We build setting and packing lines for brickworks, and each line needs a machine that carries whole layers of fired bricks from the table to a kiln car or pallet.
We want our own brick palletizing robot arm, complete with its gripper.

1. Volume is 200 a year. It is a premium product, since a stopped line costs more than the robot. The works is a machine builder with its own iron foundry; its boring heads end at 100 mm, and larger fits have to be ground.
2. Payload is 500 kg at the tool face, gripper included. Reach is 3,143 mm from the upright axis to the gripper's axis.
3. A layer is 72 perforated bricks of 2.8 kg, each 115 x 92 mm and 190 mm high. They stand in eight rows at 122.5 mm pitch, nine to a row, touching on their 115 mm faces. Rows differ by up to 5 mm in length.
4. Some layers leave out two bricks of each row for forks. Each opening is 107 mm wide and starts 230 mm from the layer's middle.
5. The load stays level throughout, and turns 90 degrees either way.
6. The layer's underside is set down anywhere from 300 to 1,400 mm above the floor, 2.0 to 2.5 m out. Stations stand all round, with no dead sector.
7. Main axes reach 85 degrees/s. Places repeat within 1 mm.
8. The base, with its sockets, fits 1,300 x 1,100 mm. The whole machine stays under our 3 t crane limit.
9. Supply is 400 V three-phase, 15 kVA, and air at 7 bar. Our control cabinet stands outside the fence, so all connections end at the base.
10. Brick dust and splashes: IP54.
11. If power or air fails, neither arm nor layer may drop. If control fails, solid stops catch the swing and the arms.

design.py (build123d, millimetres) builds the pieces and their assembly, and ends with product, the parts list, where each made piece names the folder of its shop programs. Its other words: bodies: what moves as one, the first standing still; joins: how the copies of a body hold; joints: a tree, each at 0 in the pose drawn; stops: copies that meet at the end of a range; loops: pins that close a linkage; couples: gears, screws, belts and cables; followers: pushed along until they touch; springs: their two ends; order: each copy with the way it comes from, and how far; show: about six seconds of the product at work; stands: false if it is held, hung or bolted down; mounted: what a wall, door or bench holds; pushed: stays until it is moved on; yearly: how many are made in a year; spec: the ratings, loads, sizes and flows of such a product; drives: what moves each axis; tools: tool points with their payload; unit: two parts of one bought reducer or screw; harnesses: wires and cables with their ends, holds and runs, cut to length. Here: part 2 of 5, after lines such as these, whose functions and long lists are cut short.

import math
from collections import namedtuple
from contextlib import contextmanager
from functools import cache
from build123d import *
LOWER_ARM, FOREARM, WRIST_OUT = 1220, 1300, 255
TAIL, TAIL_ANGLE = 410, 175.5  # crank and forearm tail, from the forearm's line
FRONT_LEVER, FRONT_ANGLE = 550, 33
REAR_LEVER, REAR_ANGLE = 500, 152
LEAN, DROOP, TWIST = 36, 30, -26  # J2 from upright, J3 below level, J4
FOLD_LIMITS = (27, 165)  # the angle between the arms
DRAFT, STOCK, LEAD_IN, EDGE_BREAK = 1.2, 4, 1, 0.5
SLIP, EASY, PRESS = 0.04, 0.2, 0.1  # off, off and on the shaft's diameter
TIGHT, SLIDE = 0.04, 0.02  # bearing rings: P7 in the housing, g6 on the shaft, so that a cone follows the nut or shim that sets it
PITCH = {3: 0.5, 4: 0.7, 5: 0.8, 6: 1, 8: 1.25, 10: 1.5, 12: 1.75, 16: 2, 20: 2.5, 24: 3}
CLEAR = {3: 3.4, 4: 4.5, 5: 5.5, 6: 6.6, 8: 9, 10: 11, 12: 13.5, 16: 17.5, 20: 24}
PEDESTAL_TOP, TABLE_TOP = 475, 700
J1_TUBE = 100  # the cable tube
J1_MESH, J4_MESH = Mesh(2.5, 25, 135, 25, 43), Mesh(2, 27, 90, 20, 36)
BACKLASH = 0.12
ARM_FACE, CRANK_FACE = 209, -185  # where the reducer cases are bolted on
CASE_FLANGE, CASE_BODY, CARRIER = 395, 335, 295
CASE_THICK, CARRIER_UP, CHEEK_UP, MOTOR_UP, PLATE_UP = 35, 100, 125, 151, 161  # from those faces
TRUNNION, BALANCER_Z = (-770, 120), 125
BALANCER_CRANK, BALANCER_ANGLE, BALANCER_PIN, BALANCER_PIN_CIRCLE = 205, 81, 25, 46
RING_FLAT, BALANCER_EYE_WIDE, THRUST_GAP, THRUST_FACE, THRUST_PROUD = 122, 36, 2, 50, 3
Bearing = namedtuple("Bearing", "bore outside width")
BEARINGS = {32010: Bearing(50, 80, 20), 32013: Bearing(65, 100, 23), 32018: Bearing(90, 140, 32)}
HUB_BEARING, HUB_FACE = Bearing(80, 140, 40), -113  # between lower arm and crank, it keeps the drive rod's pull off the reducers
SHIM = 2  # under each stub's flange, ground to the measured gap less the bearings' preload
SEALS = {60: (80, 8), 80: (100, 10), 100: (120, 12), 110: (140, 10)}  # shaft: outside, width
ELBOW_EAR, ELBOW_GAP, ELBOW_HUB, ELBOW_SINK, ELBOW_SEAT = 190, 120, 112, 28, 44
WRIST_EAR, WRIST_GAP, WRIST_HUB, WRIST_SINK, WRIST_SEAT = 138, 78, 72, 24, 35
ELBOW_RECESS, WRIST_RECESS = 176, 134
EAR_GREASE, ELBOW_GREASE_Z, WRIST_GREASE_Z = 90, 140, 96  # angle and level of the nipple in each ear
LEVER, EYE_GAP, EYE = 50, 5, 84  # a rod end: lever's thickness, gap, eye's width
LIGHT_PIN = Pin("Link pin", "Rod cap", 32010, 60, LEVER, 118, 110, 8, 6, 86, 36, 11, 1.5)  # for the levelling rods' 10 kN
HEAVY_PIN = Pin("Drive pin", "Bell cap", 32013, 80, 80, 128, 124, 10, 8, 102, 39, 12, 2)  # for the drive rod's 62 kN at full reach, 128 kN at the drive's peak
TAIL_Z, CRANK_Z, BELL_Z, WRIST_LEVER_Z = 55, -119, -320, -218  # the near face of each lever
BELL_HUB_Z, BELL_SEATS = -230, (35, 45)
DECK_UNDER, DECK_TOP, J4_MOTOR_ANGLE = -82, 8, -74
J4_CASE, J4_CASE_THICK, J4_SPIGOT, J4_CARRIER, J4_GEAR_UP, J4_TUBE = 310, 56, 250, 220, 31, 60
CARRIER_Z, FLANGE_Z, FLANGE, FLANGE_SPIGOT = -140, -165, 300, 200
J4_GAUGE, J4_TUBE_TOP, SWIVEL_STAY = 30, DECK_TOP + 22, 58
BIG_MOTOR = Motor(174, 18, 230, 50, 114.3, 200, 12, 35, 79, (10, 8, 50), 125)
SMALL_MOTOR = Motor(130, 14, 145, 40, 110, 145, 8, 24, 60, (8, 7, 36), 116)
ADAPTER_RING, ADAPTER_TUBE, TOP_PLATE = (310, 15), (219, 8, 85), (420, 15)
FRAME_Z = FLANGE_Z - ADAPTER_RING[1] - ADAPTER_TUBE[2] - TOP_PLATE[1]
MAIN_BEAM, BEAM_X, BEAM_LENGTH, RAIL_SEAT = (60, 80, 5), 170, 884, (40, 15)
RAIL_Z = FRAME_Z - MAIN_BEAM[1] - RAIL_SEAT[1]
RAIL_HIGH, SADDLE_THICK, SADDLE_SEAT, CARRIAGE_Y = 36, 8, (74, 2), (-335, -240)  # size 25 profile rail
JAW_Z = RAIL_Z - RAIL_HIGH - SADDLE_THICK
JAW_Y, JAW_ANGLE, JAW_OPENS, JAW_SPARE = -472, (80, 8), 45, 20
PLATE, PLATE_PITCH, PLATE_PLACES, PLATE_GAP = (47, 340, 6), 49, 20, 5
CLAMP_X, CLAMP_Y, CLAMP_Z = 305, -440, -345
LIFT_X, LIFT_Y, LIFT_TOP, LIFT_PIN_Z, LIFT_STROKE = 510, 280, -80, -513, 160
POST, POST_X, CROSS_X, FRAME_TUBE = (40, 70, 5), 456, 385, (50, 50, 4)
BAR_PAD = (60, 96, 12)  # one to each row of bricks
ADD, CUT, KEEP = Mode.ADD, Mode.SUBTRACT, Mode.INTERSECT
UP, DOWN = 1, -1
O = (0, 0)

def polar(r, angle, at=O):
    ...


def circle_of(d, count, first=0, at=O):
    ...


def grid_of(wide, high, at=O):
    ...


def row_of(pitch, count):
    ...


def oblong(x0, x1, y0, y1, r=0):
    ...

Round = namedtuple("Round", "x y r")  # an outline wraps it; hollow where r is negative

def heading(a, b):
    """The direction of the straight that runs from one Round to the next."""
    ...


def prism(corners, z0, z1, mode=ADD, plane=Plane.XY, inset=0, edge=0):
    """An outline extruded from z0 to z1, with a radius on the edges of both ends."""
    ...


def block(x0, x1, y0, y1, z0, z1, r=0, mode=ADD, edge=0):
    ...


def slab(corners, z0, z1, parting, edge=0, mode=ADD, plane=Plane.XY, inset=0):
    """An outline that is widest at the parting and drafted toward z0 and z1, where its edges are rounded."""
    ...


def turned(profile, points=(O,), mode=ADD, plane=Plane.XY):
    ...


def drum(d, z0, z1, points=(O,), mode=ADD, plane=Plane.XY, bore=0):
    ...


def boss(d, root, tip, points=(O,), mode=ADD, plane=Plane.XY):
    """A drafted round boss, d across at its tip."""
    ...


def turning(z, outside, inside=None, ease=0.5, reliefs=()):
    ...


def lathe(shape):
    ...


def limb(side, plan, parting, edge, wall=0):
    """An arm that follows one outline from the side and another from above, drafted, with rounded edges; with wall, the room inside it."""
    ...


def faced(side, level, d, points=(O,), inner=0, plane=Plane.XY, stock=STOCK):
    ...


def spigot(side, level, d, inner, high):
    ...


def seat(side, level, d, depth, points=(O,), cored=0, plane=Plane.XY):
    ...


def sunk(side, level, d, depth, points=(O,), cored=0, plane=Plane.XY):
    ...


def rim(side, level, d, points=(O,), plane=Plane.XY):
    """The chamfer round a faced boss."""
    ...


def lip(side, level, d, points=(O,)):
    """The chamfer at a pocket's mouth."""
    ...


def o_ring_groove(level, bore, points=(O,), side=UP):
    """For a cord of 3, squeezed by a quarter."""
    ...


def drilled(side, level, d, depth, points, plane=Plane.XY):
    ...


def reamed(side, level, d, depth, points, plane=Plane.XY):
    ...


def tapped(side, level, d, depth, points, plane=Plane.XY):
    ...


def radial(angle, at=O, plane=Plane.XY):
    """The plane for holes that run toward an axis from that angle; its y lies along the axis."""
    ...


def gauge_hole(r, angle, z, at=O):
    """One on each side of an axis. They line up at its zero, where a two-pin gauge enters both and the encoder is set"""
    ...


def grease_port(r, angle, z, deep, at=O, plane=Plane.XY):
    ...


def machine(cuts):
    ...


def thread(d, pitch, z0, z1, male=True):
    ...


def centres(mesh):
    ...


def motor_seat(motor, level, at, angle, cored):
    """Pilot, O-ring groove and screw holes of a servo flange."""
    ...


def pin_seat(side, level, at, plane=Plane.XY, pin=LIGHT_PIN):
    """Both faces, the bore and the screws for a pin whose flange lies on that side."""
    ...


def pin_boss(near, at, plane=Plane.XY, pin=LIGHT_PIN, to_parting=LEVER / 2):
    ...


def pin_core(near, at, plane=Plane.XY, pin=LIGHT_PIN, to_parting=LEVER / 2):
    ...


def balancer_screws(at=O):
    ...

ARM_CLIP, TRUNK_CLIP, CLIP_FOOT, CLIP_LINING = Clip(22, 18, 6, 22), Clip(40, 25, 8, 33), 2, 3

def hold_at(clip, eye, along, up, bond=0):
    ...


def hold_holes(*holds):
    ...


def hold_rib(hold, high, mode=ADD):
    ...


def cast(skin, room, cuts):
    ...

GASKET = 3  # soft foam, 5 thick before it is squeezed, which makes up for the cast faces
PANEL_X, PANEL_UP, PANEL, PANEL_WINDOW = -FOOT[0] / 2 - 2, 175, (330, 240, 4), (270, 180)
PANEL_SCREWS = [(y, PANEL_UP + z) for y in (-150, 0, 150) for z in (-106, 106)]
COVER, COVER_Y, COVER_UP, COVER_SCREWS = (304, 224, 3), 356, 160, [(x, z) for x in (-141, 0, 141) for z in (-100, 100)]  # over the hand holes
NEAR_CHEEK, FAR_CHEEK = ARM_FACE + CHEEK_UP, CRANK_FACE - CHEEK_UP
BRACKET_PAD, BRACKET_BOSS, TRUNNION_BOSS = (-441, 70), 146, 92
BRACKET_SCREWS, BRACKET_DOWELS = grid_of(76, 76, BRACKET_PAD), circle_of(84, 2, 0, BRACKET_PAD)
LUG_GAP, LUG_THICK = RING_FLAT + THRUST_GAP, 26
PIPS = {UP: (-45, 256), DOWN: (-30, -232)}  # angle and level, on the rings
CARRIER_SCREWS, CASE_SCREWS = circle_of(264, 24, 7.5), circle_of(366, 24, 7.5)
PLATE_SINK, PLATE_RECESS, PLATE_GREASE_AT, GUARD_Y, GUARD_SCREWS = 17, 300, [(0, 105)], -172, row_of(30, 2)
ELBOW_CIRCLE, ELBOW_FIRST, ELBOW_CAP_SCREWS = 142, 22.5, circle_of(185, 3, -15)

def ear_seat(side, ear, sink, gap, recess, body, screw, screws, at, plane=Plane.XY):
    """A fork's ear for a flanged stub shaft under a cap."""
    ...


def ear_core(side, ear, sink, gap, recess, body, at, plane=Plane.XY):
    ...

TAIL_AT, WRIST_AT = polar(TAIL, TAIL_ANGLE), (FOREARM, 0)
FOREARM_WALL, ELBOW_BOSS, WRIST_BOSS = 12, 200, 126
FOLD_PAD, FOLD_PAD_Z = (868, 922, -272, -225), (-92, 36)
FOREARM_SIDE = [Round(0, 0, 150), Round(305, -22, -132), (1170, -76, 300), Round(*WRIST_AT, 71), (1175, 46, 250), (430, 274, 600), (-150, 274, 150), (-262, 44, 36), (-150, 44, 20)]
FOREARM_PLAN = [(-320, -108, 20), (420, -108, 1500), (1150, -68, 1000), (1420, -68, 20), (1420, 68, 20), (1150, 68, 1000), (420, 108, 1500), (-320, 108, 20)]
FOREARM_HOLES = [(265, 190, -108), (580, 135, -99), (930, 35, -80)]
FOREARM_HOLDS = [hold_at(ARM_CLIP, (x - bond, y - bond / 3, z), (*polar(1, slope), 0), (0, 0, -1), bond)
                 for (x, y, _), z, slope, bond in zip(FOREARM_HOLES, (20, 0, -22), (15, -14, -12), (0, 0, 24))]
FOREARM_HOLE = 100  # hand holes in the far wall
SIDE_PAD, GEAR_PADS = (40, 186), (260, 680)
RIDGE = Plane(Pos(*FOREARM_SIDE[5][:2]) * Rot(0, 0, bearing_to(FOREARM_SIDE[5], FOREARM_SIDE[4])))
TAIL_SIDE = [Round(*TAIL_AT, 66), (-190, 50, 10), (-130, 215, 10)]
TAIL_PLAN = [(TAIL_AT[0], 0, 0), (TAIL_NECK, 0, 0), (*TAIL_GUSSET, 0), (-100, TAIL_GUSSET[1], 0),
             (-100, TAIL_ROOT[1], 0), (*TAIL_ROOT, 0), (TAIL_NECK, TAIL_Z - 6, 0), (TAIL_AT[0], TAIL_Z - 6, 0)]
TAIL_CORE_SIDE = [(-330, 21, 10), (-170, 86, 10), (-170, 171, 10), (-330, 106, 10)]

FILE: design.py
TAIL_CORE_PLAN = [(-300, 2, 12), (-226, -70, 12), (-140, -70, 12), (-140, 50, 12), (-250, 50, 40), (-300, 37, 12)]
FOLDED = Plane(Rot(0, 0, 181 - FOLD_LIMITS[0]) * Pos(-LOWER_ARM, 0))  # the lower arm's frame when its bumpers land
FOREARM_PORTS = [drilled(s, s * ELBOW_HUB, 8.5, 94, [polar(118, -50), polar(118, -130), polar(118, 150), (FOREARM - 78, -10)]) for s in (UP, DOWN)]  # fixture holes
FOREARM_CUTS = [
    *[c for s in (UP, DOWN) for c in (faced(s, s * ELBOW_HUB, 210, inner=110), seat(s, s * ELBOW_HUB, 140 - TIGHT, ELBOW_SEAT, cored=120),
                                      faced(s, s * WRIST_HUB, 136, [WRIST_AT], 76), seat(s, s * WRIST_HUB, 100 - TIGHT, WRIST_SEAT, [WRIST_AT], 80))],
    *(GREASE_DAMS := [c for s in (UP, DOWN) for c in (seat(s, s * (ELBOW_HUB - ELBOW_SEAT), 130, 17, cored=124),  # the caps lie 7 and 5 clear of the cups, for the cages
                                                      seat(s, s * (WRIST_HUB - WRIST_SEAT), 90, 15, [WRIST_AT], 84))]),
    *(FOREARM_PLUGS := [seat(DOWN, z - 3, FOREARM_HOLE, 19, [at], FOREARM_HOLE - 12) for *at, z in FOREARM_HOLES]),
    *[c for s in (UP, DOWN) for c in (rim(s, s * ELBOW_HUB, ELBOW_BOSS), rim(s, s * WRIST_HUB, WRIST_BOSS, [WRIST_AT]))], rim(UP, TAIL_Z, HEAVY_PIN.boss, [TAIL_AT]),
    *pin_seat(UP, TAIL_Z, TAIL_AT, pin=HEAVY_PIN), tapped(UP, 112, 10, 20, grid_of(162, 116, SIDE_PAD)), *hold_holes(*FOREARM_HOLDS)]


@cache
def forearm_skin():
    with BuildPart() as p:
        slab(TAIL_SIDE, -96, 74, 0, inset=6)  # the tail thickens toward its root
        prism(TAIL_PLAN, -400, 400, KEEP, Plane.XZ)
        limb(FOREARM_SIDE, FOREARM_PLAN, 0, 14)
        slab(TAIL_SIDE, -24, 24, 0, edge=5)
        slab(oblong(*FOLD_PAD, 4), *FOLD_PAD_Z, 0, plane=FOLDED)  # stop pad
        for x in GEAR_PADS:  # pads for the user's gear
            slab(oblong(x - 40, x + 40, -8, 10, 6), -56, 56, 0, 3, plane=RIDGE)
        pin_boss(TAIL_Z, TAIL_AT, pin=HEAVY_PIN, to_parting=TAIL_Z)
        for side in (UP, DOWN):
            boss(ELBOW_BOSS, side * 90, side * (ELBOW_HUB + STOCK))
            boss(WRIST_BOSS, side * 50, side * (WRIST_HUB + STOCK), [WRIST_AT])
        slab(oblong(SIDE_PAD[0] - 100, SIDE_PAD[0] + 100, SIDE_PAD[1] - 72, SIDE_PAD[1] + 70, 10), 102, 112, 102, edge=2)
    return p.part


@cache
def forearm_room():
    with BuildPart() as p:
        limb(FOREARM_SIDE, FOREARM_PLAN, 0, 7, FOREARM_WALL)
        limb(TAIL_CORE_SIDE, TAIL_CORE_PLAN, 0, 7)  # the core runs on into the tail's root
        for x in GEAR_PADS:  # the core follows the pads, which keeps the wall even
            slab([(x - 42, -20, 2), (x + 42, -20, 2), (x + 25, -3, 6), (x - 25, -3, 6)], -44, 44, 0, plane=RIDGE)
        for side in (UP, DOWN):
            drum(190, side * 47, side * 200, mode=CUT)
            drum(170, side * 19, side * 200, [WRIST_AT], CUT)
        for hold in FOREARM_HOLDS:
            hold_rib(hold, 100, CUT)
        for side in (UP, DOWN):
            boss(122, 0, side * (ELBOW_HUB + 40))
            boss(82, 0, side * (WRIST_HUB + 40), [WRIST_AT])
        for *at, z in FOREARM_HOLES:
            boss(FOREARM_HOLE - 10, z + 20, z - 35, [at])
        prism([(0, 0, 0), *[(*polar(200, a), 0) for a in (-176, -130, -85, -55, -24)]], 2, 46)  # cable slots
        prism([(*WRIST_AT, 0), *[(*polar(120, a, WRIST_AT), 0) for a in (-25, 40, 100)], (FOREARM - 112, 80, 0), (FOREARM - 112, 15, 0)], -18, 18)
        pin_core(TAIL_Z, TAIL_AT, pin=HEAVY_PIN, to_parting=TAIL_Z)
    return p.part


def make_forearm():
    with BuildPart() as p:
        cast(forearm_skin(), forearm_room(), FOREARM_PORTS + FOREARM_CUTS)
    return p.part


# ---------------------------------------------------------------- crank
CRANK_PIN, CRANK_PARTING, CRANK_FAR = (TAIL, 0), CRANK_Z - LEVER / 2, CRANK_Z - HEAVY_PIN.lever
CRANK_PORTS = drilled(UP, CRANK_Z, 8.5, 60, [*grid_of(220, 140), (300, 0)])  # fixture holes
CRANK_CUTS = [faced(DOWN, CRANK_FACE, 410, inner=CASE_BODY - 14), CRANK_SEAT := seat(DOWN, CRANK_FACE, CASE_BODY, CASE_THICK + 2, cored=CASE_BODY - 16),
              *pin_seat(DOWN, CRANK_FAR, CRANK_PIN, pin=HEAVY_PIN), tapped(DOWN, CRANK_FACE, 12, 24, CASE_SCREWS), gauge_hole(201, PIPS[DOWN][0] - TAIL_ANGLE, CRANK_PARTING + 6),
              faced(UP, HUB_FACE + 1 + HUB_BEARING.width, 100), spigot(UP, HUB_FACE + 1, 120, HUB_BEARING.bore + TIGHT, HUB_BEARING.width)]


@cache
def crank_skin():
    with BuildPart() as p:
        slab([Round(0, 0, 150), Round(*CRANK_PIN, 68)], CRANK_FACE + 8, CRANK_Z - 1, CRANK_PARTING, edge=3)
        turned([(0, CRANK_Z), (384, CRANK_Z), (400, CRANK_Z - 8), (402, CRANK_PARTING), (400, CRANK_FACE - STOCK), (0, CRANK_FACE - STOCK)])
        boss(CASE_BODY - 12, CRANK_FACE - STOCK, CRANK_FACE + CASE_THICK + 4, mode=CUT)
        pin_boss(CRANK_Z, CRANK_PIN, pin=HEAVY_PIN)
        boss(96, CRANK_Z, HUB_FACE + 1 + STOCK)
        boss(HUB_BEARING.bore + 6, CRANK_Z, HUB_FACE + 1 + HUB_BEARING.width + STOCK)
    return p.part


@cache
def crank_room():
    with BuildPart() as p:
        pin_core(CRANK_Z, CRANK_PIN, pin=HEAVY_PIN)
        for tip in (CRANK_FACE, HUB_FACE + 75):
            boss(32, CRANK_PARTING, tip)
    return p.part


def make_crank():
    with BuildPart() as p:
        cast(crank_skin(), crank_room(), [CRANK_PORTS, *CRANK_CUTS])
    return p.part


# ---------------------------------------------------------------- bell crank and link bracket
FRONT_PIN, REAR_PIN = polar(FRONT_LEVER, FRONT_ANGLE), polar(REAR_LEVER, REAR_ANGLE)
BELL_FAR, BELL_PARTING, BELL_BOSS = BELL_Z - LEVER, BELL_Z - LEVER / 2, {UP: 148, DOWN: 150}
BELL_PORTS = drilled(UP, BELL_PARTING + 7, 8.5, 15, [polar(r, angle) for r in (170, 330) for angle in (FRONT_ANGLE, REAR_ANGLE)])  # fixture holes
BELL_CUTS = [faced(UP, BELL_HUB_Z, 160, inner=76), seat(UP, BELL_HUB_Z, 100 - TIGHT, BELL_SEATS[0], cored=82),
             faced(DOWN, BELL_FAR, 160, inner=76), seat(DOWN, BELL_FAR, 100 - TIGHT, BELL_SEATS[1], cored=82),
             *pin_seat(DOWN, BELL_FAR, FRONT_PIN), *pin_seat(UP, BELL_Z, REAR_PIN),
             rim(UP, BELL_HUB_Z, BELL_BOSS[UP]), rim(DOWN, BELL_FAR, BELL_BOSS[DOWN]),
             *[rim(s, level, LIGHT_PIN.boss, [FRONT_PIN, REAR_PIN]) for s, level in ((UP, BELL_Z), (DOWN, BELL_FAR))]]


@cache
def bell_skin():
    with BuildPart() as p:
        slab([Round(0, 0, 128), Round(*FRONT_PIN, 66), (0, 150, 200), Round(*REAR_PIN, 66)], BELL_FAR + 4, BELL_Z - 4, BELL_PARTING, edge=5)
        for length, angle in ((FRONT_LEVER, FRONT_ANGLE), (REAR_LEVER, REAR_ANGLE)):
            web = [Round(*polar(195, angle), 84), Round(*polar(length - 135, angle), 60)]
            slab(web, BELL_PARTING + 7, BELL_Z, BELL_Z, 6, CUT)
            slab(web, BELL_FAR, BELL_PARTING - 7, BELL_FAR, 6, CUT)
        turned([(0, BELL_FAR - STOCK), (BELL_BOSS[DOWN], BELL_FAR - STOCK), (154, BELL_PARTING), (190, BELL_Z - 10), (156, BELL_Z + 14),
                (BELL_BOSS[UP], BELL_HUB_Z + STOCK), (0, BELL_HUB_Z + STOCK)])
        pin_boss(BELL_Z, FRONT_PIN)
        pin_boss(BELL_Z, REAR_PIN)
    return p.part


@cache
def bell_room():
    with BuildPart() as p:
        turned([(0, BELL_FAR - 35), (88, BELL_FAR - 35), (91, BELL_PARTING), (84, BELL_HUB_Z + 35), (0, BELL_HUB_Z + 35)])
        pin_core(BELL_Z, FRONT_PIN)
        pin_core(BELL_Z, REAR_PIN)
    return p.part


def make_bell_crank():
    with BuildPart() as p:
        cast(bell_skin(), bell_room(), [BELL_PORTS, *BELL_CUTS])
    return p.part


BRACKET_FOOT = 140
BRACKET_CUTS = [faced(UP, FAR_CHEEK, 150, [BRACKET_PAD]), *pin_seat(UP, BELL_Z, REAR_PIN), sunk(DOWN, BELL_FAR + 3, 26, 22, BRACKET_SCREWS),
                drilled(UP, FAR_CHEEK, CLEAR[16], 37, BRACKET_SCREWS), reamed(UP, FAR_CHEEK, 12, 17, BRACKET_DOWELS),
                rim(UP, FAR_CHEEK, BRACKET_FOOT, [BRACKET_PAD]), *[rim(s, level, LIGHT_PIN.boss, [REAR_PIN]) for s, level in ((UP, BELL_Z), (DOWN, BELL_FAR))]]


@cache
def bracket_skin():
    x, y = BRACKET_PAD
    with BuildPart() as p:
        slab([Round(x, y, 74), Round(*REAR_PIN, 66)], BELL_FAR + 4, BELL_Z - 4, BELL_PARTING, edge=2)
        boss(BRACKET_FOOT, BELL_PARTING, FAR_CHEEK + STOCK, [BRACKET_PAD])
        pin_boss(BELL_Z, REAR_PIN)
    return p.part


@cache
def bracket_room():
    with BuildPart() as p:
        pin_core(BELL_Z, REAR_PIN)
    return p.part


def make_link_bracket():
    with BuildPart() as p:
        cast(bracket_skin(), bracket_room(), BRACKET_CUTS)
    return p.part


# ---------------------------------------------------------------- rods; x from one eye to the other
Rod = namedtuple("Rod", "pin length eye offset wide shank")
ROD_WEB = 14


def straight_shank(length):
    return [(10, -36, 8), (130, -23, 200), (length - 130, -23, 200), (length - 10, -36, 8), (length - 10, 36, 8), (length - 130, 23, 200), (130, 23, 200), (10, 36, 8)]


DRIVE_ROD = Rod(HEAVY_PIN, LOWER_ARM, 132, 0, 68, [(20, -50, 8), (400, 76, 700), (770, 100, 600), (1200, -50, 8), (1215, 40, 8), (780, 200, 700), (380, 172, 800), (5, 40, 8)])
REAR_ROD = Rod(LIGHT_PIN, LOWER_ARM, 102, 0, 40, straight_shank(LOWER_ARM))
FRONT_ROD = Rod(LIGHT_PIN, FOREARM, 102, (BELL_Z + 2 * EYE_GAP + EYE + LEVER - WRIST_LEVER_Z) / 2, 40, straight_shank(FOREARM))


def rod_eyes(rod):
    return [(O, rod.offset), ((rod.length, 0), -rod.offset)]


def rod_cuts(rod):
    bore = BEARINGS[rod.pin.bearing].outside
    return [c for at, z in rod_eyes(rod) for s in (UP, DOWN)
            for c in (faced(s, z + s * EYE / 2, rod.eye + 10, [at], bore - 24), seat(s, z + s * EYE / 2, bore - TIGHT, rod.pin.seat, [at], bore - 16))]


DRIVE_PORTS = drilled(UP, DRIVE_ROD.wide / 2, 6.6, DRIVE_ROD.wide + 1, [(95, 24), (LOWER_ARM - 95, 26)])  # fixture holes


def rod_skin(rod):
    with BuildPart() as p:
        slab(rod.shank, -rod.wide / 2, rod.wide / 2, 0, edge=4)
        if rod is not DRIVE_ROD:  # I section
            pocket = [(62, -20, 8), (114, -15, 8), (114, 15, 8), (62, 20, 8)]
            for flute in ([Round(140, 0, 13), Round(rod.length - 140, 0, 13)], pocket, [(rod.length - x, -y, r) for x, y, r in pocket]):
                slab(flute, ROD_WEB / 2, rod.wide, rod.wide, 5, CUT)
                slab(flute, -rod.wide, -ROD_WEB / 2, -rod.wide, 5, CUT)
        for at, z in rod_eyes(rod):
            turned([(0, z - EYE / 2 - STOCK), (rod.eye - 3, z - EYE / 2 - STOCK), (rod.eye, 0), (rod.eye - 3, z + EYE / 2 + STOCK), (0, z + EYE / 2 + STOCK)], [at])
    return p.part


def rod_room(rod):
    with BuildPart() as p:
        for tip in (-95, 95):
            boss(BEARINGS[rod.pin.bearing].outside - 13, 0, tip, [at for at, z in rod_eyes(rod)])
    return p.part


def make_rod(rod, *ports):
    with BuildPart() as p:
        cast(rod_skin(rod), rod_room(rod), [*ports, *rod_cuts(rod)])
    return p.part


def make_drive_rod():
    return make_rod(DRIVE_ROD, DRIVE_PORTS)


def make_rear_rod():
    return make_rod(REAR_ROD)


def make_front_rod():
    return make_rod(FRONT_ROD)


# ---------------------------------------------------------------- wrist housing; origin at its pivot, z up
J4_AT = (WRIST_OUT, 0)
J4_MOTOR = polar(centres(J4_MESH), J4_MOTOR_ANGLE, J4_AT)
J4_CASE_SCREWS = circle_of(282, 24, J4_MOTOR_ANGLE + 7.5)[1:-1]
WRIST_CIRCLE, HOSE_POST_AT = 106, (215, 120)  # the post stands beside the forearm's sweep
EAR_BOSS, DECK_RIM = 146, 326
WRIST_HOLD = hold_at(ARM_CLIP, (138, 0, 21), (1, 0, 0), (0, 0, 1))
WRIST_LEVER = [(40, -80, 24), (310, -80, 24), Round(*FRONT_PIN, 78), (40, 105, 40)]
WRIST_WINDOW = [(170, 10, 20), (290, 10, 20), (385, 185, 20), (170, 113, 20)]
WRIST_PORTS = drilled(DOWN, DECK_UNDER, 8.5, 64, [(125, 170), (245, 186), (94, -72), (94, 72)])  # fixture holes
WRIST_PIN_CUTS = pin_seat(UP, WRIST_LEVER_Z, FRONT_PIN, Plane.XZ) + [rim(DOWN, WRIST_LEVER_Z - LEVER, LIGHT_PIN.boss, [FRONT_PIN], Plane.XZ)]
WRIST_EAR_GREASE = [c for s in (UP, DOWN) for c in grease_port(77, EAR_GREASE, s * WRIST_GREASE_Z, 39, O, Plane.XZ)]
WRIST_CUTS = [
    faced(DOWN, DECK_UNDER, 328, [J4_AT], 180), DECK_SEAT := seat(DOWN, DECK_UNDER, J4_SPIGOT, 9, [J4_AT], 184),
    faced(UP, DECK_TOP, 196, [J4_MOTOR], 50), faced(UP, DECK_TOP, 160, [J4_AT], 56), seat(UP, DECK_TOP, SEALS[60][0], SEALS[60][1], [J4_AT], 62),
    *motor_seat(SMALL_MOTOR, DECK_TOP, J4_MOTOR, J4_MOTOR_ANGLE, 60),
    *(WRIST_EAR_CUTS := [c for s in (UP, DOWN) for c in ear_seat(s, s * WRIST_EAR, WRIST_SINK, WRIST_GAP, WRIST_RECESS, 80, 8, circle_of(WRIST_CIRCLE, 6), O, Plane.XZ)]),
    tapped(DOWN, DECK_UNDER, 10, 22, [(WRIST_OUT + x, y) for x, y in J4_CASE_SCREWS]), DECK_GROOVE := o_ring_groove(DECK_UNDER, 258, [J4_AT], DOWN),
    faced(UP, DECK_TOP, 46, [HOSE_POST_AT]), POST_HOLE := tapped(UP, DECK_TOP, 16, 27, [HOSE_POST_AT]), reamed(UP, DECK_TOP, 10, 18, [(WRIST_OUT + SWIVEL_STAY, 0)]),
    gauge_hole(160, J4_GAUGE, -70, J4_AT), *hold_holes(WRIST_HOLD),
    rim(DOWN, DECK_UNDER, DECK_RIM, [J4_AT]), *[rim(s, s * WRIST_EAR, EAR_BOSS, plane=Plane.XZ) for s in (UP, DOWN)],
    drilled(UP, 72, 5, 54, [(-20, -30)], PAD_SIDE := Plane((*J4_MOTOR, 0), (*polar(1, J4_MOTOR_ANGLE + 90), 0), (*polar(1, J4_MOTOR_ANGLE), 0))),
    WRIST_GREASE := tapped(UP, 72, 8, 12, [(-20, -30)], PAD_SIDE)]  # it opens into the pinion's pocket


@cache
def wrist_skin():
    low, z = DECK_UNDER + 2, WRIST_LEVER_Z
    lean = heading(Round(310, -80, 0), Round(*FRONT_PIN, 78))
    strut = Plane((310, 0, -80), (0, 1, 0), (math.sin(math.radians(lean)), 0, -math.cos(math.radians(lean))))
    with BuildPart() as p:
        prism(WRIST_LEVER, z - 44, z + 16, plane=Plane.XZ, edge=4)
        prism(WRIST_LEVER, z - 28, z + 30, CUT, Plane.XZ, 13, 4)
        prism(WRIST_WINDOW, z - 60, z, CUT, Plane.XZ)
        prism([Round(0, 0, 112), Round(-40, 0, 112)], z - 60, z + 30, CUT, Plane.XZ)  # room for the cutter at the far ear
        pin_boss(z, FRONT_PIN, Plane.XZ)
        prism([(-10, 60, 0), (250, 60, 0), (250, 400, 0), (185, 400, 10), (-10, 100, 10)], -15, -1, plane=strut)
        prism([(85, 125, 12), (170, 125, 12), (170, 300, 8)], -20, 2, CUT, strut)
        for side in (UP, DOWN):
            inner, outer = sorted((side * WRIST_GAP, side * (WRIST_EAR - 4)))
            prism([Round(0, 0, 77), (225, low, 8), (225, -12, 8), (110, 8, 120)], inner, outer, plane=Plane.XZ, edge=3)
            inner, outer = sorted((side * (WRIST_EAR - 34), side * (WRIST_EAR + 10)))
            prism([(84, -66, 8), (172, -66, 8), (172, -18, 8), (84, 14, 8)], inner, outer, CUT, Plane.XZ, edge=5)
            boss(EAR_BOSS, side * (WRIST_EAR - 10), side * (WRIST_EAR + STOCK), plane=Plane.XZ)
        block(88, 150, -90, 90, low + 2, -20)
        block(100, 290, 100, 250, low + 1, -48)
        boss(36, -35, DECK_TOP + STOCK, [HOSE_POST_AT])
        turned([(0, DECK_UNDER - STOCK), (320, DECK_UNDER - STOCK), (318, -44), (250, -12), (154, -8), (150, DECK_TOP + STOCK), (0, DECK_TOP + STOCK)], [J4_AT])
        drum(DECK_RIM, DECK_UNDER - STOCK, DECK_UNDER + 7, [J4_AT])
        for half, foot in ((69, low + 3), (73, DECK_TOP - 12)):  # the motor's pad and its lip
            prism(oblong(-half, half, -half, half, 15), foot, DECK_TOP + STOCK, plane=Plane(Pos(*J4_MOTOR) * Rot(0, 0, J4_MOTOR_ANGLE)))
        hold_rib(WRIST_HOLD, 28)
        (x, y), = WRIST_GREASE.points
        prism([(x - 13, low + 4, 0), (x + 13, low + 4, 0), Round(x, y, 13)], 60, WRIST_GREASE.level, plane=PAD_SIDE)
    return p.part


@cache
def wrist_room():
    with BuildPart() as p:
        turned([(0, DECK_UNDER - 40), (200, DECK_UNDER - 40), (196, -25), (66, -25), (66, DECK_TOP + 40), (0, DECK_TOP + 40)], [J4_AT])
        drum(66, -67, DECK_TOP + 40, [J4_MOTOR])
        for side in (UP, DOWN):
            ear_core(side, WRIST_EAR, WRIST_SINK, WRIST_GAP, WRIST_RECESS, 80, O, Plane.XZ)
        pin_core(WRIST_LEVER_Z, FRONT_PIN, Plane.XZ)
    return p.part


def make_wrist_housing():
    with BuildPart() as p:
        cast(wrist_skin(), wrist_room(), [WRIST_PORTS, *WRIST_CUTS, *WRIST_PIN_CUTS, *WRIST_EAR_GREASE])
    return p.part


# ---------------------------------------------------------------- pins, stubs and caps; z = 0 under the flange
def flange_holes(thick, screw, circle, count, first=0):
    return [drilled(UP, thick, CLEAR[screw], thick + 0.5, circle_of(circle, count, first))]


def eye_middle(pin):
    return -(pin.lever + EYE_GAP + EYE / 2)


def cone_face(pin, side):
    """The level of the pin's shoulder (UP) or of its nut (DOWN)."""
    return eye_middle(pin) + side * (EYE / 2 - pin.seat + BEARINGS[pin.bearing].width)


def pin_turning(pin):
    d, nut = BEARINGS[pin.bearing].bore, cone_face(pin, DOWN)
    shape = turning(nut - 12, [(d - SLIDE, cone_face(pin, UP)), (pin.body - SLIDE, 0), (pin.flange, 12)], reliefs=[(d - 1 - pin.pitch, nut - 1, nut + 3)])
    return shape, thread(d, pin.pitch, nut - 12, nut - 1)


def jacked_flange(thick, screw, circle, count, first=0):
    """Its screw holes, and two threads to draw it out by."""
    return [*flange_holes(thick, screw, circle, count, first), tapped(UP, thick, screw, thick + 3, circle_of(circle, 2, first + 180 / count))]


def pin_cuts(pin):
    return [*jacked_flange(12, pin.screw, pin.circle, pin.screws), drilled(UP, 12, 25, 30, [O])]


PIN_FILLET, PIN_NIPPLE_SUNK = 1.2, 34
LINK_PIN, LINK_PIN_THREAD = pin_turning(LIGHT_PIN)
DRIVE_PIN, DRIVE_PIN_THREAD = pin_turning(HEAVY_PIN)
# In every pivot the grease enters at the closed end, passes the rollers and lifts the seal's lip, which points outward and so shuts against dust.
LINK_PIN_CUTS = [*pin_cuts(LIGHT_PIN), PIN_GREASE := tapped(UP, 12, 8, PIN_NIPPLE_SUNK + 12, [O]), drilled(DOWN, cone_face(LIGHT_PIN, DOWN) - 12, 10, 97, [O])]
DRIVE_PIN_CUTS = pin_cuts(HEAVY_PIN)
ELBOW_FLOOR, WRIST_FLOOR = ELBOW_EAR - ELBOW_SINK + SHIM, WRIST_EAR - WRIST_SINK + SHIM
ELBOW_TIP, WRIST_TIP = ELBOW_HUB - ELBOW_SEAT - ELBOW_FLOOR, WRIST_HUB - WRIST_SEAT - WRIST_FLOOR
SEAL_LEAD, GREASE_GROOVE = 1.5, (8, 2)


def stub_grease_way(body, tip, z):
    return [drilled(DOWN, tip, 8, z - tip + 3, [O]), drilled(UP, body / 2, 6, body / 2, [(0, z)], radial(EAR_GREASE))]


def grease_groove(body, z):
    """It joins the ear's grease way to the stub's, however the stub is turned."""
    wide, deep = GREASE_GROOVE
    return body - 2 * deep, z - wide / 2, z + wide / 2


ELBOW_GROOVE, WRIST_GROOVE = grease_groove(110, ELBOW_GREASE_Z - ELBOW_FLOOR), grease_groove(80, WRIST_GREASE_Z - WRIST_FLOOR)
ELBOW_STEPS = [(90 - SLIDE, ELBOW_TIP + BEARINGS[32018].width), (110 - SLIDE, 0), (168, 12)]
ELBOW_STUB = turning(ELBOW_TIP, ELBOW_STEPS, ease=SEAL_LEAD, reliefs=[ELBOW_GROOVE])
ELBOW_STUB_CUTS = jacked_flange(12, 10, ELBOW_CIRCLE, 8, ELBOW_FIRST) + stub_grease_way(110, ELBOW_TIP, ELBOW_GREASE_Z - ELBOW_FLOOR)
BELL_SHOULDER = -BELL_HUB_Z + BELL_SEATS[0] - BEARINGS[32013].width - ELBOW_FLOOR
BELL_NUT = -BELL_FAR - BELL_SEATS[1] + BEARINGS[32013].width - ELBOW_FLOOR
ELBOW_TRUNNION = turning(ELBOW_TIP, [*ELBOW_STEPS, (104, BELL_SHOULDER - 20), (80, BELL_SHOULDER), (65 - SLIDE, BELL_NUT + 14)],
                         ease=SEAL_LEAD, reliefs=[ELBOW_GROOVE, (62, BELL_NUT - 4, BELL_NUT + 1)])
TRUNNION_THREAD = thread(65, 2, BELL_NUT + 14, BELL_NUT + 1)
WRIST_STUB = turning(WRIST_TIP, [(65 - SLIDE, WRIST_TIP + BEARINGS[32013].width), (80 - SLIDE, 0), (126, 10)], ease=SEAL_LEAD, reliefs=[WRIST_GROOVE])
WRIST_STUB_CUTS = jacked_flange(10, 8, WRIST_CIRCLE, 6) + stub_grease_way(80, WRIST_TIP, WRIST_GREASE_Z - WRIST_FLOOR)


def cap(d, bore):
    """It carries no load, is set in flange sealant, and is prised off for service."""
    return turning(-3, [(bore - EASY, 0), (d, 3)])


ROD_CAP, BELL_CAP, ELBOW_CAP, WRIST_CAP = cap(98, 80), cap(130, 100), cap(194, ELBOW_RECESS), cap(146, WRIST_RECESS)
BELL_CAP_CUTS, ELBOW_CAP_CUTS = [tapped(UP, 3, 8, 9, [O])], [drilled(UP, 3, CLEAR[4], 4, ELBOW_CAP_SCREWS)]


def make_turned(shape, cuts=()):
    with BuildPart() as p:
        lathe(shape)
        machine(cuts)
    return p.part


def make_link_pin():
    return make_turned(LINK_PIN, LINK_PIN_CUTS)

def make_drive_pin():
    with BuildPart() as p:
        lathe(DRIVE_PIN)
        shoulders = [p.edges().filter_by(GeomType.CIRCLE).filter_by_position(Axis.Z, z - 0.1, z + 0.1) for z in (cone_face(HEAVY_PIN, UP), 0)]
        fillet([rings.sort_by(SortBy.RADIUS)[0] for rings in shoulders], PIN_FILLET)
        machine(DRIVE_PIN_CUTS)
    return p.part


def make_elbow_stub():
    return make_turned(ELBOW_STUB, ELBOW_STUB_CUTS)


def make_elbow_trunnion():
    return make_turned(ELBOW_TRUNNION, ELBOW_STUB_CUTS)


def make_wrist_stub():
    return make_turned(WRIST_STUB, WRIST_STUB_CUTS)


def make_rod_cap():
    return make_turned(ROD_CAP)


def make_bell_cap():
    return make_turned(BELL_CAP, BELL_CAP_CUTS)


def make_elbow_cap():
    return make_turned(ELBOW_CAP, ELBOW_CAP_CUTS)


def make_wrist_cap():
    return make_turned(WRIST_CAP)


# ---------------------------------------------------------------- gears, cable tubes and tool flange
SHAFT_COLLAR = -10  # the motor shaft's shoulder, from its flange


def tip_circle(mesh, teeth):
    return mesh.module * (teeth + 2)


def pinion_blank(mesh, motor):
    hub = mesh.module * (mesh.pinion - 3.2)
    return turning(-motor.reach - 0.5, [(tip_circle(mesh, mesh.pinion), mesh.width + 3 - motor.reach), (hub, SHAFT_COLLAR)], [(motor.shaft, SHAFT_COLLAR)])


def keyway_top(motor):
    return motor.shaft / 2 + 3.3  # DIN 6885


J1_PINION, J4_PINION = pinion_blank(J1_MESH, BIG_MOTOR), pinion_blank(J4_MESH, SMALL_MOTOR)
J1_PILOT, J4_PILOT = 130, 76
J1_GEAR = turning(0, [(tip_circle(J1_MESH, J1_MESH.wheel), J1_MESH.width)], [(J1_PILOT, 12), (290, J1_MESH.width)], 0.3)
J4_GEAR = turning(0, [(tip_circle(J4_MESH, J4_MESH.wheel), J4_MESH.width)], [(J4_PILOT, 10), (140, J4_MESH.width)], 0.3)
J1_GEAR_CUTS, J4_GEAR_CUTS = flange_holes(12, 8, 162, 8), flange_holes(10, 6, 98, 6)
J1_CABLE_TUBE = turning(PEDESTAL_TOP - 40, [(J1_TUBE + PRESS, PEDESTAL_TOP - 9), (J1_TUBE, TABLE_TOP + 20)], [(90, TABLE_TOP + 20)], 1)
J4_CABLE_TUBE = turning(CARRIER_Z - 20, [(J4_TUBE - 2 * SLIP, J4_TUBE_TOP)], [(50, J4_TUBE_TOP)], 1)
TOOL_FLANGE = turning(FLANGE_Z - 6, [(FLANGE_SPIGOT - SLIP, FLANGE_Z), (FLANGE, FLANGE_Z + 15), (J4_CARRIER, CARRIER_Z), (120 - 2 * SLIP, CARRIER_Z + 5)],
                      [(50, CARRIER_Z - 20), (J4_TUBE, CARRIER_Z + 5)], 1)
TOOL_SCREWS, TOOL_DOWEL, FLANGE_SCREWS, CARRIER_DOWEL = circle_of(270, 12, 15), [polar(135, 0)], circle_of(165, 12), [polar(95, 15)]
TOOL_FLANGE_CUTS = [drilled(DOWN, FLANGE_Z - 6, CLEAR[12], 32, FLANGE_SCREWS), tapped(DOWN, FLANGE_Z, 12, 19, TOOL_SCREWS), reamed(DOWN, FLANGE_Z, 10, 10, TOOL_DOWEL),
                    reamed(UP, CARRIER_Z, 10, 14, CARRIER_DOWEL), gauge_hole(FLANGE / 2, J4_GAUGE, FLANGE_Z + 7.5)]


def toothed(mesh, teeth):
    """The outline of a spur gear with 20 degree involute flanks and a tooth on +x."""
    pitch = mesh.module * teeth / 2
    base, root, tip = pitch * math.cos(math.radians(20)), pitch - 1.25 * mesh.module, pitch + mesh.module

    def involute(r):
        angle = math.acos(min(base / r, 1))
        return math.tan(angle) - angle

    def flank(r, middle, hand):
        return polar(r, middle + hand * math.degrees((math.pi * mesh.module / 2 - BACKLASH) / (2 * pitch) + involute(pitch) - involute(r)))

    start, edges = max(base, root), []
    for middle in (360 * k / teeth for k in range(teeth)):
        for hand in (-1, 1):
            edges.append(Edge.make_three_point_arc(*[flank(r, middle, hand) for r in (start, (start + tip) / 2, tip)]))
            if start > root:
                edges.append(Edge.make_line(flank(root, middle, hand), flank(start, middle, hand)))
        edges.append(Edge.make_three_point_arc(flank(tip, middle, -1), polar(tip, middle), flank(tip, middle, 1)))
        edges.append(Edge.make_line(flank(root, middle, 1), flank(root, middle + 360 / teeth, -1)))
    return Face(Wire.combine(edges)[0])


def make_pinion(blank, mesh, motor):
    low = blank.outside[0][1]
    with BuildPart() as p:
        extrude(Pos(0, 0, low) * toothed(mesh, mesh.pinion), mesh.width + 3.5, dir=(0, 0, 1))
        turned([(0, low), (blank.outside[-2][0], low), *blank.outside[-2:], (0, SHAFT_COLLAR)])
        turned([(0, low), *blank.inside, (0, SHAFT_COLLAR)], mode=CUT)
        block(0, keyway_top(motor), -motor.key[0] / 2, motor.key[0] / 2, low, 0, mode=CUT)
    return p.part


def make_wheel(blank, mesh, cuts):
    with BuildPart() as p:
        extrude(toothed(mesh, mesh.wheel), mesh.width, dir=(0, 0, 1))
        turned([(0, 0), *blank.inside, (0, mesh.width)], mode=CUT)
        machine(cuts)
    return p.part


def make_waist_pinion():
    return make_pinion(J1_PINION, J1_MESH, BIG_MOTOR)


def make_wrist_pinion():
    return make_pinion(J4_PINION, J4_MESH, SMALL_MOTOR)


def make_waist_gear():
    return make_wheel(J1_GEAR, J1_MESH, J1_GEAR_CUTS)


def make_wrist_gear():
    return make_wheel(J4_GEAR, J4_MESH, J4_GEAR_CUTS)


def make_waist_tube():
    return make_turned(J1_CABLE_TUBE)


def make_wrist_tube():
    return make_turned(J4_CABLE_TUBE)


def make_tool_flange():
    return make_turned(TOOL_FLANGE, TOOL_FLANGE_CUTS)


POST_HIGH, POST_SUNK = 358, 22
HOSE_POST = turning(-POST_SUNK, [(16, POST_HIGH)], ease=1, reliefs=[(13, 10, 16)])
HOSE_POST_THREAD, HOSE_POST_CUTS = thread(16, PITCH[16], -POST_SUNK, 10), [tapped(UP, POST_HIGH, 10, 20, [O])]


def make_hose_post():
    return make_turned(HOSE_POST, HOSE_POST_CUTS)


# ---------------------------------------------------------------- balancer; z from its trunnions toward the eye
CAN, CAN_BORE, CAN_REAR, CAN_FRONT, BALANCER_ROD_D, EYE_NECK = 194, 184, -176, 486, 32, 70
SPRING_SEAT, ROD_LENGTH, SPRING_FREE = CAN_FRONT - 14, 609, 585
Spring = namedtuple("Spring", "outside wire coils step hand")  # each stands on a step of piston and head, and is centred by the next
SPRINGS = {"Outer spring": Spring(178, 20, 10.25, 0, "right"), "Middle spring": Spring(134, 16, 13.75, 6, "left"), "Inner spring": Spring(98, 12, 18.25, 12, "right")}
SPRING_STEPS = [(spring.outside - 2 * spring.wire - 1, spring.step + 6) for spring in SPRINGS.values()]
BALANCER_SPAN = math.dist(TRUNNION, polar(BALANCER_CRANK, BALANCER_ANGLE + 90 - LEAN))
PISTON_Z, PISTON_THICK = BALANCER_SPAN - EYE_NECK - ROD_LENGTH, 22
SPRING_FITTED = round(SPRING_SEAT - PISTON_Z, 2)
ROD_BUSH, NEEDLE_BEARING = Bearing(BALANCER_ROD_D, 36, 40), Bearing(BALANCER_PIN, 42, 18)  # ISO 3547, NA4905
GUIDE_BAND, BAND_Z, THRUST_WASHER = Bearing(CAN_BORE - 3.3, CAN_BORE - 0.3, 15), -18.5, Bearing(26, 44, 1.5)  # the washer to ISO 6525
SPRING_GUIDE, GUIDE_TOP = (70, 3, 260), SPRING_SEAT - SPRING_STEPS[-1][1]  # it keeps the slender inner spring straight
GUIDE_BORE = SPRING_GUIDE[0] - 2 * SPRING_GUIDE[1]
TRUNNION_RING = turning(-36, [(250, 36)], [(CAN + 0.4, 36)], 1)
TRUNNION_RING_CUTS = [c for s in (UP, DOWN) for c in (faced(s, s * RING_FLAT, 100, plane=Plane.XZ), seat(s, s * RING_FLAT, NEEDLE_BEARING.outside - 0.02, NEEDLE_BEARING.width, plane=Plane.XZ),
                                                      sunk(s, s * (RING_FLAT - NEEDLE_BEARING.width), 34, 1, plane=Plane.XZ))]
BALANCER_HEAD = turning(GUIDE_TOP - 20, [(GUIDE_BORE - EASY, GUIDE_TOP), *[(d, SPRING_SEAT + 6 - up) for d, up in SPRING_STEPS[::-1]], (CAN_BORE - 0.4, CAN_FRONT), (CAN, CAN_FRONT + 12)],
                        [(ROD_BUSH.outside, CAN_FRONT + 12)], 1)
BALANCER_LID = turning(CAN_REAR - 4, [(CAN, CAN_REAR), (CAN_BORE - EASY, CAN_REAR + 14)], ease=1)
BALANCER_LID_CUTS = [drilled(DOWN, CAN_REAR - 4, 6, 19, [(70, 0)]), LID_GREASE := tapped(DOWN, CAN_REAR - 4, 8, 21, [(-70, 0)]),  # breather and nipple
                     *[tapped(UP, CAN_BORE / 2, 6, 14, [(0, CAN_REAR + 8)], radial(a)) for a in range(45, 360, 90)]]
CAN_CUTS = [drilled(UP, CAN / 2, CLEAR[6], 6, cut.points, cut.plane) for cut in BALANCER_LID_CUTS[2:]]
BALANCER_PISTON = turning(-PISTON_THICK, [(CAN_BORE - 1.3, 0), *SPRING_STEPS], [(24.1, SPRING_STEPS[-1][1])], 1, [(GUIDE_BAND.bore, BAND_Z - 0.1, BAND_Z + GUIDE_BAND.width + 0.1)])
BALANCER_ROD = turning(-PISTON_THICK - 29, [(24, SPRING_STEPS[-1][1]), (BALANCER_ROD_D, ROD_LENGTH), (24, ROD_LENGTH + 30)], ease=1,
                       reliefs=[(19.6, 1 - PISTON_THICK, 9 - PISTON_THICK), (19.6, ROD_LENGTH, ROD_LENGTH + 8)])
ROD_THREADS = [thread(24, 3, -PISTON_THICK - 29, 1 - PISTON_THICK), thread(24, 3, ROD_LENGTH + 30, ROD_LENGTH + 8)]
BALANCER_EYE_OUTLINE = [Round(0, 0, 34), (-EYE_NECK, 17, 2), (-EYE_NECK, -17, 2)]  # its neck clears the arm's hub at the forward stop
BALANCER_EYE_CUTS = [seat(UP, BALANCER_EYE_WIDE / 2, NEEDLE_BEARING.outside - 0.02, BALANCER_EYE_WIDE + 1), tapped(DOWN, -EYE_NECK, 24, 35, [O], Plane.YZ)]
TRUNNION_PIN, EYE_PIN = (turning(-length, [(BALANCER_PIN - 0.01, 0), (60, 6)], ease=1) for length in (LUG_THICK + THRUST_GAP + NEEDLE_BEARING.width, 110))
BALANCER_PIN_CUTS = [drilled(UP, 6, CLEAR[6], 6.5, balancer_screws()), tapped(UP, 6, 8, 12, [O])]  # the thread takes a puller


def make_balancer_can():
    with BuildPart() as p:
        drum(CAN, CAN_REAR, CAN_FRONT, bore=CAN_BORE)
        machine(CAN_CUTS)
    return p.part


def make_spring_guide():
    return make_ring(GUIDE_BORE, SPRING_GUIDE[0], SPRING_GUIDE[2])


def make_trunnion_pin():
    return make_turned(TRUNNION_PIN, BALANCER_PIN_CUTS)


def make_eye_pin():
    return make_turned(EYE_PIN, BALANCER_PIN_CUTS)


def make_trunnion_ring():
    return make_turned(TRUNNION_RING, TRUNNION_RING_CUTS)


def make_balancer_head():
    return make_turned(BALANCER_HEAD)


def make_balancer_lid():
    return make_turned(BALANCER_LID, BALANCER_LID_CUTS)


def make_balancer_piston():
    return make_turned(BALANCER_PISTON)


def make_balancer_rod():
    return make_turned(BALANCER_ROD)


def make_balancer_eye():
    with BuildPart() as p:
        prism(BALANCER_EYE_OUTLINE, -BALANCER_EYE_WIDE / 2, BALANCER_EYE_WIDE / 2)
        machine(BALANCER_EYE_CUTS)
    return p.part


def make_spring(spring):
    return make_ring(spring.outside - 2 * spring.wire, spring.outside, SPRING_FITTED - 2 * spring.step)


def make_outer_spring():
    return make_spring(SPRINGS["Outer spring"])


def make_middle_spring():
    return make_spring(SPRINGS["Middle spring"])


def make_inner_spring():
    return make_spring(SPRINGS["Inner spring"])


# ---------------------------------------------------------------- laser-cut plates: outline, thickness, windows, round holes, machined holes, chamfer on the outline
Flat = namedtuple("Flat", "corners thick windows holes cuts edge", defaults=((), (), (), 0))
SOCKETS, SOCKET_WINDOW, SOCKET_SCREWS = [(-95, 22), (-25, 22)], (35, 86), (32, 103)  # size 16B bulkhead housings
LOCK_WASHER, EARTH_NUT, EARTH_LUG = 0.7, 5.2, 1
AIR_INLET, EARTH_STUD, BATTERY_AT, BATTERY_SCREWS = (-25, -66), (-95, -66), (75, 0), (84, 150)
CONNECTOR_PANEL = Flat(oblong(-PANEL[0] / 2, PANEL[0] / 2, -PANEL[1] / 2, PANEL[1] / 2, 16), PANEL[2],
                       [oblong(x - SOCKET_WINDOW[0] / 2, x + SOCKET_WINDOW[0] / 2, y - SOCKET_WINDOW[1] / 2, y + SOCKET_WINDOW[1] / 2, 3) for x, y in SOCKETS],
                       [(CLEAR[6], [(y, z - PANEL_UP) for y, z in PANEL_SCREWS] + [EARTH_STUD]), (20.5, [AIR_INLET, BATTERY_AT])],
                       [tapped(UP, PANEL[2], 4, 6, [p for at in SOCKETS for p in grid_of(*SOCKET_SCREWS, at)] + grid_of(*BATTERY_SCREWS, BATTERY_AT))], EDGE_BREAK)
PLATE_X = row_of(PLATE_PITCH, PLATE_PLACES)
PLATE_BOLTS, BLOCK_BOLTS = [(-12, -24), (12, -24), (0, -62)], [(0, -272), (0, -320)]
CLAMP_PLATE = Flat(oblong(-PLATE[0] / 2, PLATE[0] / 2, -PLATE[1], 0, 2), PLATE[2], holes=[(CLEAR[8], PLATE_BOLTS), (CLEAR[6], BLOCK_BOLTS)], edge=EDGE_BREAK)
FILLER_PLATE = Flat(oblong(-PLATE[0] / 2, PLATE[0] / 2, -JAW_ANGLE[0], 0, 2), PLATE[2], holes=[(CLEAR[8], PLATE_BOLTS)])
PLATE_TIES, GROMMET = [(-66, -60), (66, -60), (-36, 170)], 80
FRAME_PORTS = drilled(UP, TOP_PLATE[1], CLEAR[6], TOP_PLATE[1] + 1, circle_of(150, 4))  # fixture holes inside the neck
FRAME_PLATE = Flat(oblong(-190, 190, -TOP_PLATE[0] / 2, TOP_PLATE[0] / 2, 20), TOP_PLATE[1], holes=[(GROMMET, [O]), (28, TOOL_SCREWS)],  # a socket reaches each bolt
                   cuts=[tapped(DOWN, 0, 4, 8, PLATE_TIES), FRAME_PORTS], edge=EDGE_BREAK)
FRAME_LIPS = [lip(side, level, d, points) for side, level in ((UP, FRAME_PLATE.thick), (DOWN, 0)) for d, points in FRAME_PLATE.holes]
END_SCREWS = [(x, RAIL_Z + RAIL_SEAT[1] / 2) for x in row_of(22, 2)]
BEAM_END = Flat(oblong(-MAIN_BEAM[0] / 2, MAIN_BEAM[0] / 2, RAIL_Z - 28, FRAME_Z - 1, 3), 6, holes=[(CLEAR[6], END_SCREWS)])
PIN_BUSH, LEVER_BUSH, LINK_BUSH = Bearing(20, 23, 20), Bearing(22, 25, 20), Bearing(16, 18, 10)  # ISO 3547
CLAMP_LUG = Flat([(JAW_Y + 2, JAW_Z, 0), (JAW_Y + 78, JAW_Z, 0), Round(CLAMP_Y, CLAMP_Z, 26)], PIN_BUSH.width,
                 cuts=[reamed(UP, PIN_BUSH.width, PIN_BUSH.outside, PIN_BUSH.width + 1, [(CLAMP_Y, CLAMP_Z)])])
GUSSET = Flat([(0, 0, 0), (0, -70, 0), (12, -70, 0), (70, -12, 0), (70, 0, 0)], 8)
LIFT_SCREWS = grid_of(46.5, 46.5)  # ISO 15552, 50 bore
POST_CAP = Flat(oblong(POST_X - LIFT_X - POST[0] / 2, 35, -POST[1] / 2, POST[1] / 2, 4), 10, holes=[(CLEAR[8], LIFT_SCREWS)])
SYNC_ARM, SYNC_ANGLE, SYNC_PIN, WASHER = 70, -16, (-70, -448), 4  # lever and links hold 340 kg of jaws and bricks in the middle
LINK_THICK, LINK_PLAY, LEVER_PLAY = 11.5, 0.7, 0.4  # both are machined to thickness, and have this end play on their pins
SYNC_END = polar(SYNC_ARM, 180 + SYNC_ANGLE)
SYNC_LENGTH = math.dist(SYNC_END, SYNC_PIN)
SYNC_LEVER = Flat([Round(-SYNC_ARM, 0, 18), Round(0, 0, 28), Round(SYNC_ARM, 0, 18), Round(0, 0, 28)], LEVER_BUSH.width,
                  cuts=[reamed(DOWN, 0, LEVER_BUSH.outside, LEVER_BUSH.width + 1, [O]), tapped(DOWN, 0, 12, LEVER_BUSH.width + 4, circle_of(2 * SYNC_ARM, 2))])
SYNC_LINK = Flat([Round(0, 0, 16), Round(SYNC_LENGTH, 0, 16)], LINK_THICK, cuts=[reamed(DOWN, 0, LINK_BUSH.outside, LINK_THICK + 1, [O, (SYNC_LENGTH, 0)])],
                 edge=EDGE_BREAK)
TRAY_Y, TRAY_OUTLINE, TRAY_THICK = 364, oblong(-195, 195, -54, 54, 6), 6
TRAY_SCREWS = grid_of(2 * BEAM_X, 80)
ISLAND_AT, FILTER_AT = (82, 0), (-58, 0)
ISLAND_SCREWS, FILTER_SCREWS, BOX_SCREWS = grid_of(168, 50, ISLAND_AT), circle_of(64, 2, 0, FILTER_AT), grid_of(196, 80)
VALVE_TRAY = Flat(TRAY_OUTLINE, TRAY_THICK, holes=[(CLEAR[5], TRAY_SCREWS), (CLEAR[6], FILTER_SCREWS), (30, [FILTER_AT])],
                  cuts=[tapped(UP, TRAY_THICK, 5, 8, ISLAND_SCREWS)], edge=EDGE_BREAK)
LOGIC_SCREWS, TRAY_TIES = circle_of(88, 2, 90), [(-145, -14), (145, -14)]
BOX_TRAY = Flat(TRAY_OUTLINE, TRAY_THICK, holes=[(CLEAR[5], TRAY_SCREWS)],
                cuts=[tapped(UP, TRAY_THICK, 5, 8, BOX_SCREWS), tapped(UP, TRAY_THICK, 4, 8, LOGIC_SCREWS + TRAY_TIES)], edge=EDGE_BREAK)
PAD_SCREWS = [(0, -28), (0, 28)]
PAD_BACK = Flat(oblong(-BAR_PAD[0] / 2, BAR_PAD[0] / 2, -BAR_PAD[1] / 2, BAR_PAD[1] / 2, 4), 2, holes=[(CLEAR[4], PAD_SCREWS)])
PAD_RUBBER = Flat(PAD_BACK.corners, BAR_PAD[2], holes=[(12, PAD_SCREWS)])
STRAP_PAD = Flat(oblong(-22, 22, -14, 14, 3), 4)  # squeezed by an eighth
HAND_HOLE_COVER = Flat(oblong(-COVER[0] / 2, COVER[0] / 2, -COVER[1] / 2, COVER[1] / 2, 16), COVER[2], holes=[(CLEAR[6], COVER_SCREWS)], edge=EDGE_BREAK)
COVER_GASKET = Flat(HAND_HOLE_COVER.corners, GASKET, [oblong(-130, 130, -90, 90, 25)], HAND_HOLE_COVER.holes)
PANEL_GASKET = Flat(CONNECTOR_PANEL.corners, GASKET, [oblong(-PANEL_WINDOW[0] / 2, PANEL_WINDOW[0] / 2, -PANEL_WINDOW[1] / 2, PANEL_WINDOW[1] / 2, 20)],
                    [(CLEAR[6], [(y, z - PANEL_UP) for y, z in PANEL_SCREWS])])
FOOT_SEAL = Flat(oblong(-395, 395, -345, 345, 140), 6, [oblong(-370, 370, -320, 320, 115)])  # 10 thick before the foot squeezes it
LEDGE_BOLTS, LEDGE_TIES = [(0, s * y) for s in (-1, 1) for y in (150, 176, 202, 228)], [(28, y) for y in (-190, 0, 190)]
LEAD_TRAY = Flat(oblong(-20, 62, -245, 245, 6), 4, holes=[(CLEAR[8], LEDGE_BOLTS)],
                 cuts=[tapped(DOWN, 0, 4, 6, LEDGE_TIES)], edge=EDGE_BREAK)  # the switches' leads run under it
END_RIBS, END_RIB = row_of(48, 2), Flat([(0, RAIL_Z - 26, 0), (20, RAIL_Z - 26, 4), (20, FRAME_Z - 3, 4), (0, FRAME_Z - 3, 0)], 6)


def shim(outside, bore, holes):
    return Flat([(*p, 30) for p in circle_of(outside, 2 * len(holes.points))], SHIM, holes=[(holes.d, holes.points), (bore + 1, [O])])


ELBOW_SHIM, WRIST_SHIM = shim(170, 110, ELBOW_STUB_CUTS[0]), shim(128, 80, WRIST_STUB_CUTS[0])


def make_flat(flat):
    with BuildPart() as p:
        prism(flat.corners, 0, flat.thick)
        if flat.edge:
            ends = p.edges().group_by(Axis.Z)
            chamfer(ends[0] + ends[-1], flat.edge)
        for window in flat.windows:
            prism(window, 0, flat.thick, CUT)
        for d, points in flat.holes:
            drum(d, 0, flat.thick, points, CUT)
        machine(flat.cuts)
    return p.part


def make_hand_hole_cover():
    return make_flat(HAND_HOLE_COVER)


def make_cover_gasket():
    return make_flat(COVER_GASKET)


def make_panel_gasket():
    return make_flat(PANEL_GASKET)


def make_foot_seal():
    return make_flat(FOOT_SEAL)


def make_lead_tray():
    return make_flat(LEAD_TRAY)


def make_end_rib():
    return make_flat(END_RIB)


def make_filler_plate():
    return make_flat(FILLER_PLATE)


def make_strap_pad():
    return make_flat(STRAP_PAD)


def make_elbow_shim():
    return make_flat(ELBOW_SHIM)


def make_wrist_shim():
    return make_flat(WRIST_SHIM)


def make_pad_back():
    return make_flat(PAD_BACK)


def make_connector_panel():
    return make_flat(CONNECTOR_PANEL)


def make_clamp_plate():
    return make_flat(CLAMP_PLATE)


def make_frame_plate():
    with BuildPart() as p:
        add(make_flat(FRAME_PLATE))
        machine(FRAME_LIPS)
    return p.part


def make_beam_end():
    return make_flat(BEAM_END)


def make_clamp_lug():
    return make_flat(CLAMP_LUG)


def make_gusset():
    return make_flat(GUSSET)


def make_post_cap():
    return make_flat(POST_CAP)


def make_centring_lever():
    return make_flat(SYNC_LEVER)


def make_centring_link():
    return make_flat(SYNC_LINK)


def make_valve_tray():
    return make_flat(VALVE_TRAY)


def make_box_tray():
    return make_flat(BOX_TRAY)


# ---------------------------------------------------------------- bent channels; the back lies on z = 0, the length runs along y
Channel = namedtuple("Channel", "wide high thick radius y0 y1 cuts")
CARRIAGE_SCREWS = grid_of(57, 45)
SADDLE = Channel(124, 66, SADDLE_THICK + SADDLE_SEAT[1], 12, JAW_Y, -192,
                 [drilled(DOWN, 0, CLEAR[8], SADDLE_THICK + 1, [(x, y + at) for at in CARRIAGE_Y for x, y in CARRIAGE_SCREWS])])
STRAP_Z, STRAP_OUT = -252, 37
STRAP = Channel(POST[1] + 6, 106, 3, 3, -15, 15, [drilled(s, s * (POST[1] / 2 + 3), CLEAR[5], 4, [(0, LIFT_X + STRAP_OUT - POST_X)], Plane.YZ) for s in (UP, DOWN)])
GUARD, GUARD_HEEL = Channel(90, 208, 3, 3, -18, 18, [drilled(DOWN, 0, CLEAR[6], 4, [(x, 0) for x in GUARD_SCREWS])]), -26  # it has one flange, beside the motor's plug


def make_channel(channel):
    half, high, t, r = channel.wide / 2, channel.high, channel.thick, channel.radius
    with BuildPart() as p:
        prism([(-half, 0, r + t), (half, 0, r + t), (half, high, 0), (half - t, high, 0), (half - t, t, r), (t - half, t, r), (t - half, high, 0), (-half, high, 0)],
              -channel.y1, -channel.y0, plane=Plane.XZ)
        machine(channel.cuts)
    return p.part


def make_saddle():
    """The carriages' seat is milled in the welded jaw, level with the other saddle's."""
    with BuildPart() as p:
        add(make_channel(SADDLE))
        block(-SADDLE_SEAT[0] / 2, SADDLE_SEAT[0] / 2, SADDLE.y0, SADDLE.y1, SADDLE_THICK, SADDLE.thick, mode=CUT)
    return p.part


def make_plug_guard():
    with BuildPart() as p:
        add(make_channel(GUARD))
        split(bisect_by=Plane.YZ.offset(GUARD_HEEL))
    return p.part


def make_cylinder_strap():
    return make_channel(STRAP)


# ---------------------------------------------------------------- sawn sections, along z and centred on the origin
Section = namedtuple("Section", "kind sizes length cuts", defaults=((),))
RAIL_LENGTH = 880  # with the jaws open the carriages stay 18 inside its ends
RAIL_SCREWS = row_of(60, 15)
